We want to sell our own 2 mL microcentrifuge tube to the labs that already buy our pipette tips. They mix, spin, heat and freeze small liquid samples in these, then throw them away. Plan on 50 million a year. It has to leave the factory at under 2 cents, and nothing in it may contaminate a sample.

It must hold a full 2.0 mL without the liquid touching the lid when upright, and you must see the liquid and read it every 0.5 mL, within 5%. Rotors have round-bottomed pockets of 11.0 mm for tubes 39 to 40.6 mm long, and rack holes run from 11.0 to 11.6 mm. Neighbours sit 13.5 mm apart one way; the other way a shut tube can take up to 22 mm. Full tubes get spun at 30,000 x g. They are stored at -80 °C and autoclaved open at 121 °C, but nobody opens them frozen. They meet water, ethanol and bleach.

The lid mustn't get lost or swapped between samples, and it has to swing at least 180° so it's clear of the pipette. People work it with one thumb all day: no more than 30 N to open and 40 N to close. Shut, it should hold 0.5 bar from inside without leaking, and stay shut when a full tube is heated to 100 °C. Some users draw the sample through the shut lid with a needle. Everyone writes on the lid and the side.

---

**What the pocket leaves for 2 mL**

The rotor fixes most of the outside. I take 10.8 mm under the rim, 0.2 less than the pocket, and 40.2 mm from rim to tip. The wall needs draft to leave a mould, so at 0.5° the body narrows to 10.24 mm above the bottom.

Two millilitres must fit inside that, below the lid's seal. A long cone would collect the last drop better, but a 17 mm cone costs 0.4 to 0.5 mL and leaves too little room. I choose a blunt, bullet-shaped bottom 7.1 mm high, which also suits the pocket. With a 0.8 mm wall and a 0.9 mm floor, the room below the seal's end is 2.07 mL. A 1.0 mm wall would cut that to about 1.9 mL, so 0.8 stays.

Spinning is the heaviest load. At 30,000 x g, 2 g of liquid weighs 0.002 x 294,000 = 590 N, and the tube itself adds about 320 N. If the 35 mm column stood straight along the pull, the pressure at the bottom would be 1,000 x 294,000 x 0.035 = 10 MPa, and the hoop stress 10 x 4.3 / 0.8 = 54 MPa. Polypropylene (PP) yields well below that. No wall that leaves room for 2 mL carries this alone, so the rotor pocket must bear the tube.

**One shot, lid included**

Under 2 cents rules out most lids. A screw cap means a second moulding, a capping step and probably a gasket, and it can be swapped between tubes. I make tube and cap as one injection moulding, lying open, joined by a living hinge. There are no bought parts.

That points to medical PP. It survives 121 °C, ethanol and bleach, is clear enough at 0.8 mm, and can be folded sharply. Polystyrene softens in the autoclave and would crack at the fold. The hinge web is 0.3 mm thick and 4.4 mm wide, and folds round a mean radius of 0.6 mm. Its outer skin stretches by 0.15 / 0.6 = 25%, which a PP web takes by drawing out. Two gussets on the tube and two ribs on the cap stiffen the strap's roots, so the bend stays in the web. As moulded, the two axes lie 21.0 mm apart.

**A seal that a thumb can work**

A soft gasket would seal easily, but it adds a material and a joint. Instead the cap carries a hollow plug with a 0.6 mm wall, reaching 3.6 mm into the mouth. Its free end thins to 0.5 mm and flares to a 9.34 mm lip, which presses on a parallel band of 9.2 mm in the neck. That is 0.14 mm of interference on the diameter. With ±0.045 mm on each part it ranges from 0.05 to 0.23 mm, so some remains even at the size limits.

To keep the plug down, I put a 9.0 mm bead above the band. The lip must shrink past it by 0.17 mm a side. I estimate about 38 N for a straight pull. The tab is 19.0 mm from the hinge and the plug's axis 10.2 mm, so the thumb needs about 38 x 10.2 / 19.0 = 20 N. A bead twice as proud would squeeze the lip by 0.27 mm a side and take that to about 32 N, which is too much. The bead therefore stands only 0.1 mm proud of the band.

The mouth starts at 10.2 mm and narrows, so the tilted plug finds its way in. A 10° ramp then leads the lip over the bead. The cap's edge wall lands on the rim as the stop. Even if only the two 45° arcs at the sides carry a 40 N press, that is about 4.6 mm² and 9 MPa.

**Keeping it shut when hot**

At 0.5 bar the lid sees 0.05 x 66 mm² = 3.3 N, which the bead holds easily. A full tube at 100 °C is different. I estimate 11 N of lift, against only about 7.5 N from the softened bead. The plug alone would pop, so a hook goes opposite the hinge, worth perhaps another 6 N hot.

Its tooth reaches 0.25 mm under the flange, with 0.1 mm of play so that it clicks home. The flange is 12.9 mm across and 1.1 mm thick, thinned to 0.75 mm at the catch. Both catch faces slope at 40°, so an upward thumb can slide the tooth off. A plain finger would curl under as it meets the flange. I tie it to the plate with two 0.7 mm cheeks, and the cap's whole nose bends instead.

The nose reaches 9.2 mm from the axis. That makes the shut tube 19.5 mm across, from tab to hinge loop. More length would ease the thumb, but the limit leaves only 2.5 mm.

The hook ends 1.7 mm below the rim. If the flange sat directly on a rack, the hook would strike it first. Seven lugs under the flange end 1.8 mm below the rim and hold the hook 0.1 mm clear. In an 11.0 mm hole they bear on about 3 mm². The full 910 N would mean about 300 MPa there, another reason why the pocket must take the spin.

**Marks, writing and the needle**

The graduations sit 11.5, 19.5, 27.3 and 35.0 mm above the tip. Each is a frosted band of five fine lines, 0.03 mm high. An 8 x 15 mm frosted patch at the back is there to write on, as is the flat cap. These reliefs are low enough to slip out of a one-piece cavity, and none stands outside the 10.8 mm body. For the needle, the plate thins from 0.8 to 0.45 mm inside the plug.

**What the mould asks for**

Assuming a 10 s cycle, 32 cavities give 11,520 tubes an hour, so 50 million take about 4,300 hours. One tool is enough. The gate is at the tube's tip. Melt rises round the core and crosses the web last to fill the cap.

Everything draws along the axis. The steel that forms the inside of the hook reaches through a window in the plate, so no slide is needed. The bead and the lip are undercuts, stripped while warm: 0.2 / 9.0 = 2.2% for the bead and 0.34 / 9.34 = 3.6% for the lip. The neck needs the cavity gone before it can swell, and the lip needs its inner pin withdrawn before it can give inward.

After moulding, the hinge is flexed once while warm. Tubes are inspected, samples are leak-tested, and the rest are bagged open. The user folds the cap over and presses it shut.

**Check against the brief**

- Capacity: met, 2.07 mL below the plug, so a full 2.0 mL stops about 1 mm short of it.
- Marks and view: met at nominal size, on a clear wall. The marks are at most 2.6% out against 5%. The other 2.4% of 0.5 mL is 0.2 mm of height, left for the moulding's scatter, which has to be measured on trial tubes.
- Rotor fit: met for size, at 10.8 mm in 11.0 and 40.2 mm long, within 39 to 40.6.
- Rack fit: to be tested. In an 11.6 mm hole the lugs catch by only hundredths of a millimetre. If they slip in, the hook's end may touch the rack, so their lower ends must reach further out.
- Spacing: met, 12.9 mm against 13.5, and 19.5 mm against 22.
- 30,000 x g: to be tested. The tapered body has play in a parallel pocket, so part of the wall is unbacked until it gives. At its foot it must swell by 0.76 / 10.24 = 7% to touch. Whether PP bears that has to be worked out first; if not, the body must taper less. The rating depends on the rotor.
- -80 to 121 °C and the three liquids: PP suits them; to be tested. Hinge and hook must not be worked frozen.
- Lid kept, and swing of 180°: met where there is room behind the hinge. It stays attached and swings 278°, but in a full rack the next tube can stop it short of 180°. Nothing latches it open, though, and the web springs it back to about half open, so a finger may have to hold it clear of the pipette. Can your users leave the place behind the hinge free? And can they live with the spring-back, or should we work out a catch that keeps the lid back? Both points stay open until you answer.
- Opening under 30 N: to be tested, and at risk. I estimate 16 to 21 N, but up to about 27 N at the size limits. The plug's root may strain by 4.6% at 20 N and take a slight set. At 27 N that becomes 6.2%, so the seal must be tried after repeated openings, and the root thickened if it leaks. With a 0.6 mm wall throughout, the plug could need 32 N. The wall is therefore 0.5 mm, but only in the flared end, so that the root gets no weaker: even if the force only falls in step, that makes 32 x 0.5 / 0.6 = 27 N, but it weakens the bead's hold.
- Closing under 40 N: to be tested, and at risk. I estimate 27 to 30 N. At the size limits a 0.6 mm flared end would need up to 47 N. The thinner one brings that to 47 x 0.5 / 0.6 = 39 N, too near the limit to trust until the tightest pairs of plug and neck are measured.
- 0.5 bar: to be tested for leaks. The holding force is ample when cold, but the thinner lip presses less on the band, and its squeeze relaxes with time and heat.
- Full at 100 °C: missed. Bead and hook hold about 7.5 + 6 = 13.5 N against 11 N of lift. In the loosest pair the lip passes the bead by 0.125 mm a side, not 0.17, so the bead gives only 7.5 x 0.125 / 0.17 = 5.5 N and the margin shrinks to 0.5 N. I would advise a clip for boiling. A lid that pops there can scald, so the hook must catch deeper; how far has to be worked out against the thumb's limits, and tested at 100 °C.
- Needle: to be tested through the 0.45 mm spot.
- Writing: a frosted patch on the side and a flat lid; pen hold to be tested on both.
- Purity: one virgin resin, no gasket and no release agent; extracts to be tested.
- 50 million a year: one 32-cavity tool is enough if the 10 s cycle holds; to be tested.
- Under 2 cents: not costed. One material, about 1.1 g of it, one tool without slides and no assembly all serve it, but resin, machine time, tool, inspection and packing must be added up before the 32-cavity tool is ordered.

The model below still has the 0.25 mm catch. It must be redrawn, and tubes from a single-cavity trial mould must pass the tests above, spinning and boiling included, before I release the 32-cavity tool.

design.py (build123d, millimetres) builds the pieces and their assembly, and ends with product, the parts list, where each made piece names the folder of its shop programs. Its other words: bodies: what moves as one, the first standing still; joints: a tree, each at 0 in the pose drawn; holds_by: the pair that keeps a setting, or hand, or load; flexible: thin and springy; stops: copies that meet at the end of a range; order: each copy with the way it comes from, and how far; show: about six seconds of the product at work; stands: false if it is held, hung or bolted down; set: formed after fitting; tube: a soft hose that may be pinched shut; flexes: a piece that bends as the hinge; bends: pressed aside as the other moves; yearly: how many are made in a year; spec: the ratings, loads, sizes and flows of such a product; turn: leaves its place by turning; tolerances: datums, sizes and fits that matter, by piece.

FILE: design.py
"""2.0 mL lock-cap microcentrifuge tube, shut.

Tube and cap are one PP moulding, shot lying open in one cavity and joined by a living hinge.
They are drawn as two halves that meet in the middle of its web, so that the cap can swing
"""

import math

from build123d import *


# Body: standard "tube 2", for the 11.0 holes of 1.5/2.0 mL rotors and racks
length = 40.2
body_d = 10.8
wall = 0.8
floor = 0.9
wall_draft = 0.5
bottom_h = 7.1
tip_r = 3.0
flange_d = 12.9
flange_t = 1.1
flange_chamfer = 0.3
neck_h = 1.8
lug_r = 6.0
lug_w = 1.7
lug_taper = 10
lug_pitch = 45
root_r = 0.25  # inside corners

# Marks: the levels of 0.5, 1.0, 1.5 and 2.0 mL within 3%, and the writing patch
mark_levels = (11.5, 19.5, 27.3, 35.0)
mark_arc = 56
mark_h = 0.6
mark_lines = 5  # fine lines engraved in the cavity make each mark a frosted band
mark_relief = 0.03  # no higher than a texture, which leaves the one-piece cavity unscuffed
mark_flank = 30
patch_w = 8.0
patch_z = 21.0
patch_h = 15.0
patch_relief = 0.02  # a frosted texture, drawn as a raised field

# Seal: the plug's flared lip snaps past a bead and presses on the band behind it
mouth_d = 10.2
bead_d = 9.0  # 0.1 proud of the band: a thumb can't press a closed ring past more
bead_z = -2.5
bead_ramp = 10
bead_back = 25
band_z = -3.8  # the band grips, so it is parallel; it lifts off the core as the bead strips
plug_depth = 3.6
flare_z = -2.4  # just above the bead, which so bears on the lip's back
plug_wall = 0.6
flare_wall = 0.5  # thinner in the flared end only, which eases the thumb and spares the root
plug_fillet = 0.5  # carries the thumb's pull on the tab into the plug
lip_h = 0.2  # so near the free end, the lip gives most easily
lip_round = 0.15
squeeze = 0.14  # of the lip in the band, on the diameter

# Cap
cap_h = 1.8
plate_t = 0.8
edge_t = 0.8
edge_r = 0.3
rib_draft = 2  # on edge wall, plug, ribs and gussets
nose_x = 9.2
nose_r = 18.0
heel_x = 8.7
flank_angle = 22.5
corner_r = 1.0
slope_x = 5.4
slope_r = 10.0
spot_d = 5.3  # thin spot for a needle
spot_t = 0.45

# Lock: the whole nose bends to let the hook's tooth over the flange; the cheeks keep the hook from curling under
hook_x = 8.7
hook_w = 3.6
hook_t = 0.7  # finger and cheeks
hook_depth = 1.7
hook_lean = 12
hook_r = 1.0
hook_draft = 4  # sides and window, where steel shuts on steel
cheek_x = 6.8
cheek_r = 0.9
window_r = 0.7
throat_r = 0.5
tooth_land = 0.1
lead_angle = 30  # of the tooth and the flange's chamfer, from the axis
catch = 0.25  # of the tooth under the ledge
catch_angle = 40
catch_play = 0.1  # lets the tooth click home whatever the moulding's scatter
ledge_t = 0.75

# Living hinge; heights are from the rim
open_span = 21.0  # tube's axis to plug's axis as moulded
strap_w = 4.4
strap_drop = 0.2
strap_x = 8.3
rib_t = 0.7
web_t = 0.3
loop_r = 0.75
loop_z = -0.25
swing = 278.5  # bent right back, until the nose meets the tube


def tan(degrees):
    return math.tan(math.radians(degrees))


body_r, flange_r, bead_r = body_d / 2, flange_d / 2, bead_d / 2
side_h = length - flange_t - bottom_h
foot_r = body_r - side_h * tan(wall_draft)
bore_r = body_r - wall
lip_r = bore_r + squeeze / 2
hollow_r = lip_r - flare_wall
seal_z = (lip_round + lip_h) / 2 - plug_depth
ceiling = cap_h - plate_t
web_r = loop_r - web_t / 2
half_web = math.pi / 2 * web_r
loop_x = open_span / 2 - half_web
tooth_x = flange_r - catch
tooth_z = -ledge_t - catch * tan(catch_angle) - catch_play
throat_z = tooth_z + (cheek_x - tooth_x) * tan(catch_angle)


def wall_r(z):
    """The outside radius of the drafted wall at height z."""
    return foot_r + (z - bottom_h) * tan(wall_draft)


def bullet(r, z, tip):
    """The round bottom, from the axis at z: a tip radius, then an arc that runs into the wall at r."""
    rise = bottom_h - z - tip
    flank = (r**2 + rise**2 - tip**2) / (2 * (r - tip))
    centre = Vector(0, z + tip)
    blend = centre + (centre - Vector(r - flank, bottom_h)).normalized() * tip
    with BuildLine() as line:
        RadiusArc((0, z), blend, -tip)
        RadiusArc(blend, (r, bottom_h), -flank)
    return line.line


def sample_room():
    """The inside of the tube: bottom, bore, seal band, bead and lead-in."""
    crest_z = length + bead_z
    with BuildPart() as room:
        with BuildSketch(Plane.XZ):
            with BuildLine():
                add(bullet(foot_r - wall, floor, tip_r - wall))
                Polyline((foot_r - wall, bottom_h), (bore_r, length + band_z), (bore_r, crest_z - (bore_r - bead_r) / tan(bead_back)),
                         (bead_r, crest_z), (bead_r - (neck_h + bead_z) * tan(bead_ramp), length - neck_h), (mouth_d / 2, length),
                         (0, length), (0, floor))
            make_face()
        revolve(axis=Axis.Z)
    return room.part


def web(side, folded):
    """The tube's (side -1) or the cap's (1) half of the hinge web, in section: a quarter turn, or flat as moulded."""
    with BuildSketch() as half:
        if folded:
            with Locations((loop_x, loop_z)):
                Circle(loop_r)
                Circle(loop_r - web_t, mode=Mode.SUBTRACT)
            with Locations((loop_x + loop_r / 2, loop_z + side * loop_r / 2)):
                Rectangle(loop_r, loop_r, mode=Mode.INTERSECT)
        else:
            with Locations((loop_x + half_web / 2, loop_z + side * web_r)):
                Rectangle(half_web, web_t)
    return half.sketch


def make_tube(folded=True):
    """The origin is at the tip."""
    rim = Plane.XZ.shift_origin((0, 0, length))
    under = length - flange_t
    with BuildPart() as tube:
        # Body and flange
        with BuildSketch(Plane.XZ) as section:
            with BuildLine():
                add(bullet(foot_r, 0, tip_r))
                Polyline((foot_r, bottom_h), (body_r, under), (flange_r, under), (flange_r, length - flange_chamfer / tan(lead_angle)),
                         (flange_r - flange_chamfer, length), (0, length), (0, 0))
            make_face()
            fillet(section.vertices().sort_by_distance((body_r, under))[0], root_r)
        revolve(axis=Axis.Z)
        # Catch ledge, sloped so that a thumb can lift the hook off it
        ledge_run = (flange_t - ledge_t) / tan(catch_angle)
        with BuildSketch(rim):
            Polygon((-flange_r, -ledge_t), (-flange_r, -flange_t), (ledge_run - flange_r, -flange_t), align=None)
        extrude(amount=flange_r, both=True, mode=Mode.SUBTRACT)
        # Lugs that bear on the rotor; the strap takes the place of the eighth
        with BuildSketch(Plane.XY.offset(length - ledge_t)):
            with PolarLocations(lug_r, 360 // lug_pitch - 1, lug_pitch, 360 - lug_pitch):
                Rectangle(lug_r - bore_r, lug_w, align=(Align.MAX, Align.CENTER))
        extrude(amount=ledge_t - neck_h, taper=lug_taper)
        # Hinge strap on two gussets
        with BuildSketch(rim):
            Polygon((bore_r, -flange_t), (strap_x, -flange_t), (loop_x, loop_z - loop_r), (loop_x, loop_z - loop_r + web_t),
                    (strap_x, -strap_drop), (bore_r, -strap_drop), align=None)
            add(web(-1, folded))
        extrude(amount=strap_w / 2, both=True)
        with BuildPart():
            with BuildSketch(Plane.XY.offset(under)):
                with GridLocations(0, strap_w - rib_t, 1, 2):
                    Rectangle(strap_x, rib_t, align=(Align.MIN, Align.CENTER))
            extrude(amount=flange_t - neck_h, taper=rib_draft)
            with BuildSketch(rim):
                Polygon((0, -neck_h), (body_r, -neck_h), (strap_x, -flange_t), (0, -flange_t), align=None)
            extrude(amount=strap_w, both=True, mode=Mode.INTERSECT)
        # Graduations, writing patch and bore
        half_line = 2 * mark_relief / tan(mark_flank)
        with BuildSketch(Plane.XZ.rotated((0, 0, -90 - mark_arc / 2))):
            with Locations([(wall_r(level), level) for level in mark_levels]), GridLocations(0, mark_h / mark_lines, 1, mark_lines):
                Polygon((-mark_relief, -half_line), (mark_relief, 0), (-mark_relief, half_line), align=None)
        revolve(axis=Axis.Z, revolution_arc=mark_arc)
        with BuildPart():
            with Locations((0, 0, patch_z + patch_h / 2)):
                Cone(wall_r(patch_z) + patch_relief, wall_r(patch_z + patch_h) + patch_relief, patch_h)
                Box(patch_w, body_d, length, align=(Align.CENTER, Align.MIN, Align.CENTER), mode=Mode.INTERSECT)
        add(sample_room(), mode=Mode.SUBTRACT)
    return tube.part


def cap_outline():
    """A rounded diamond about the flange's circle, square at the heel and arched at the nose."""
    half_w = flange_r / math.cos(math.radians(flank_angle))
    half_l = half_w / tan(flank_angle)
    with BuildSketch() as outline:
        Polygon((-half_l, 0), (0, -half_w), (half_l, 0), (0, half_w), align=None)
        fillet(outline.vertices().group_by(Axis.X)[1], flange_r)
        with Locations((heel_x, 0)):
            Rectangle(half_l, flange_d, align=(Align.MIN, Align.CENTER), mode=Mode.SUBTRACT)
        with Locations((nose_r - nose_x, 0)):
            Circle(nose_r, mode=Mode.INTERSECT)
        fillet([v for v in outline.vertices() if abs(v.X) > flange_r and abs(v.Y) > corner_r], corner_r)
    return outline.sketch


def above(level, web_z):
    """In section, what lies above a face of the cap's plate as it falls from level to the web."""
    with BuildSketch() as space:
        Polygon((0, level), (slope_x, level), (loop_x, web_z), (loop_x, 2 * cap_h), (0, 2 * cap_h), align=None)
        fillet(space.vertices().sort_by_distance((slope_x, level))[0], slope_r)
    return space.sketch


def hook_window(bottom):
    """The window over the tooth, down to bottom, through which the mould forms the inside of the hook."""
    with BuildPart() as window:
        with BuildSketch(Plane.XY.offset(bottom)):
            with Locations((-tooth_x, 0)):
                RectangleRounded(hook_x - hook_t - tooth_x, hook_w - 2 * hook_t, window_r, align=(Align.MAX, Align.CENTER))
        extrude(amount=cap_h - bottom)
        draft(window.faces().filter_by(Plane.XY, reverse=True), Plane.XY.offset(tooth_z), -hook_draft)
    return window.part


def plug_room():
    """The hollow of the plug, flared like its lip, and the piercing spot."""
    neck_r = bead_r - plug_wall
    top = (neck_r - (ceiling - flare_z) * tan(wall_draft), ceiling)
    spot_h = plate_t - spot_t
    with BuildPart() as room:
        with BuildSketch(Plane.XZ) as section:
            Polygon((0, -plug_depth), (hollow_r, -plug_depth), (bead_r - flare_wall, flare_z), (neck_r, flare_z + flare_wall), top, (spot_d / 2, ceiling),
                    (spot_d / 2 - spot_h, ceiling + spot_h), (0, ceiling + spot_h), align=None)
            fillet(section.vertices().sort_by_distance(top)[0], root_r)
        revolve(axis=Axis.Z)
    return room.part


def make_cap(folded=True):
    """The origin is on the plug's axis, in the face that lands on the rim."""
    web_top = loop_z + loop_r
    over_top, over_ceiling = above(cap_h, web_top), above(ceiling, web_top - web_t)
    with BuildPart() as cap:
        # Plate, falling toward the hinge
        with BuildSketch():
            add(cap_outline())
        extrude(amount=cap_h)
        draft(cap.faces().filter_by(Plane.XY, reverse=True), Plane.XY.offset(cap_h - edge_r), -rib_draft)
        with BuildSketch(Plane.XZ):
            add(over_top)
        extrude(amount=flange_d, both=True, mode=Mode.SUBTRACT)
        fillet(cap.edges().filter_by(lambda e: e.bounding_box().min.Z > edge_r and abs(e.center().Y) > corner_r), edge_r)
        # Cored from below, which leaves the edge wall and two ribs beside the strap
        with BuildPart(mode=Mode.SUBTRACT) as recess:
            with BuildSketch():
                offset(cap_outline(), -edge_t)
                with Locations((heel_x, 0)):
                    Rectangle(2 * (heel_x - slope_x), strap_w, mode=Mode.SUBTRACT)
                    Rectangle(2 * heel_x, strap_w - 2 * rib_t)
            extrude(amount=ceiling)
            draft(recess.faces().filter_by(Plane.XY, reverse=True), Plane.XY, rib_draft)
            fillet(recess.edges().group_by(Axis.Z)[-1], root_r)
            with BuildSketch(Plane.XZ):
                add(over_ceiling)
            extrude(amount=flange_d, both=True, mode=Mode.SUBTRACT)
        # Hinge strap
        with BuildSketch(Plane.XZ):
            add(over_ceiling)
            add(over_top, mode=Mode.SUBTRACT)
            add(web(1, folded))
        extrude(amount=strap_w / 2, both=True)
        # Plug with its sealing lip
        plug_root = bead_r + (ceiling - flare_z) * tan(rib_draft)
        with BuildSketch(Plane.XZ) as section:
            Polygon((0, -plug_depth), (lip_r, -plug_depth), (lip_r, lip_h - plug_depth), (bead_r, flare_z), (plug_root, ceiling),
                    (0, ceiling), align=None)
            fillet(section.vertices().sort_by_distance((lip_r, -plug_depth))[0], lip_round)
        revolve(axis=Axis.Z)
        fillet(cap.edges().sort_by_distance((0, plug_root, ceiling))[0], plug_fillet)
        add(plug_room(), mode=Mode.SUBTRACT)
        # Hook: a leaning finger between two cheeks, all blended into the plate
        knee = (hook_depth * tan(hook_lean) - hook_x, -hook_depth)
        chin = ((-hook_depth - throat_z) * tan(hook_draft) - cheek_x, -hook_depth)
        root = ((ceiling - throat_z) * tan(hook_draft) - cheek_x, ceiling)
        with BuildPart():
            with BuildSketch(Plane.XZ) as side:
                Polygon((-hook_x, ceiling), (-hook_x, 0), knee, chin, root, (-plug_root, ceiling), (-plug_root, cap_h - edge_r), align=None)
                fillet(side.vertices().sort_by_distance(knee)[0], hook_r)
                fillet(side.vertices().sort_by_distance(root)[0], cheek_r)
            extrude(amount=hook_w, both=True)
            with BuildSketch(Plane.YZ):
                with Locations((0, ceiling)):
                    Trapezoid(hook_w + 2 * (ceiling - tooth_z) * tan(hook_draft), ceiling + hook_depth, 90 + hook_draft, align=(Align.CENTER, Align.MAX))
            extrude(amount=-nose_x, mode=Mode.INTERSECT)
        with BuildPart(mode=Mode.SUBTRACT) as pocket:
            add(hook_window(throat_z))
            fillet(pocket.edges().group_by(Axis.Z)[0], throat_r)
        # Tooth, with its lead-in below and its sloped back above
        lead_x = tooth_x + (hook_depth + tooth_z - tooth_land) * tan(lead_angle)
        with BuildPart():
            with BuildSketch(Plane.XZ):
                Polygon(chin, (-lead_x, -hook_depth), (-tooth_x, tooth_z - tooth_land), (-tooth_x, tooth_z), (-cheek_x, throat_z), align=None)
            extrude(amount=hook_w, both=True)
            add(hook_window(-hook_depth), mode=Mode.INTERSECT)
    return cap.part


if __name__ == "__main__":
    assembly = Compound(children=[
        Location((0, 0, 0)) * make_tube(),  # Tube-1
        Location((0, 0, length)) * make_cap(),  # Cap-1
    ])

hinge = {"at": [loop_x + web_r, 0, length + loop_z], "axis": [0, 1, 0]}
shut = ["Cap-1", "Tube-1"]  # lip behind the bead, tooth under the ledge
tab = [edge_t / 2 - nose_x, 0, length]
crown = [0, 0, length + cap_h]
neck = [0, -flange_r, length - flange_t / 2]

product = {
    "name": "2.0 mL lock-cap microcentrifuge tube",
    "yearly": 50_000_000,
    # One piece in truth, with no join; "set" is its flat web being folded as the user shuts the cap
    "pieces": {
        "Tube": {"folder": "tube", "material": "PP medical", "finish": "clear", "set": True},
        "Cap": {"folder": "cap", "material": "PP medical", "finish": "translucent white plastic", "flexible": True, "set": True},
    },
    "bodies": {"tube": ["Tube-1"], "cap": ["Cap-1"]},
    # The web bends along both halves, about no fixed axis; the cap is held only when shut, and else springs about half open
    "joints": [{"name": "lid", "type": "hinge", "on": "tube", "moves": "cap", **hinge, "range": [0, swing], "flexes": "Cap-1", "holds_by": shut}],
    "bends": [shut],  # the nose gives as the tooth passes the flange, and the lip as it passes the bead
    "stops": [{"joint": "lid", "at": 0, "between": shut}, {"joint": "lid", "at": swing, "between": shut}],
    # Nothing is put together: the cap is folded over from where it was moulded
    "order": [{"put": ["Tube-1"]}, {"put": ["Cap-1"], "turn": {**hinge, "angle": 180}, "from": [1, 0, 0], "travel": 1}],
    "show": [
        {"move": {"lid": 15}, "seconds": 0.8},
        {"move": {"lid": 180}, "seconds": 2},
        {"move": {"lid": 15}, "seconds": 2.2},
        {"move": {"lid": 0}, "seconds": 1},
    ],
    "stands": False,
    "tolerances": {
        "Tube": {"datums": [[0, -lug_r, length]], "features": [{"at": [0, bore_r, length + seal_z], "size": [-0.045, 0.045], "ra": 0.2}]},
        "Cap": {"datums": [[0, edge_t / 2 - flange_r, 0]], "features": [{"at": [0, lip_r, seal_z], "size": [-0.045, 0.045], "ra": 0.2}]},
    },
    "spec": {
        "size": [nose_x + loop_x + loop_r, flange_d, length + cap_h],
        "grams": 1.1,
        "mates": [["Tube-1", "tube 2"]],
        "wetted": ["Tube-1", "Cap-1"],
        "meets": ["water", "ethanol", "bleach", "autoclave"],
        "range_c": [-80, 121],  # autoclaved open, and not opened while frozen
        "celsius": [-80, 121],
        "rcf": 30000,
        "loads": [{"on": "Cap-1", "newtons": 40, "way": [0, 0, -1], "at": crown}, {"in": "Tube-1", "bar": 0.5}],
        # The thumb bends the tooth free and draws the lip past the bead; closing peaks at the bead, then at the hook, and ends on the rim
        "acts": [
            {"act": "snap cap open", "joint": "lid", "from": 0, "to": 180, "grip": "Cap-1", "at": tab, "hold": "Tube-1", "by": [shut],
             "curve": [[0, 0], [0.5, 9], [1.5, 17], [2, 15], [3.5, 17.5], [5, 10], [8, 2.5], [16, -0.1], [100, 0], [180, 0.1]], "source": "worked"},
            {"act": "pipette in and out", "mate": "tip 200", "hold": "Tube-1", "by": [], "curve": [[0, 0], [38, 0]], "source": "worked"},
            {"act": "snap cap close", "joint": "lid", "from": 180, "to": 0, "grip": "Cap-1", "at": crown, "hold": "Tube-1", "by": [shut],
             "curve": [[180, -0.2], [100, 0], [14, 0.2], [10, 4], [8, 22], [6, 28], [4, 26], [3, 17], [1.5, 23], [0.5, 15], [0, 40]],
             "source": "worked"},
            {"act": "tube into hole", "mate": "tube 2 hole", "grip": "Tube-1", "at": neck, "by": ["weight"],
             "curve": [[0, -0.03], [38, -0.03]], "source": "worked"},
            {"act": "tube from hole", "mate": "tube 2 hole", "grip": "Tube-1", "at": neck, "by": ["weight"],
             "curve": [[0, 0.03], [38, 0.03]], "source": "worked"},
        ],
    },
}
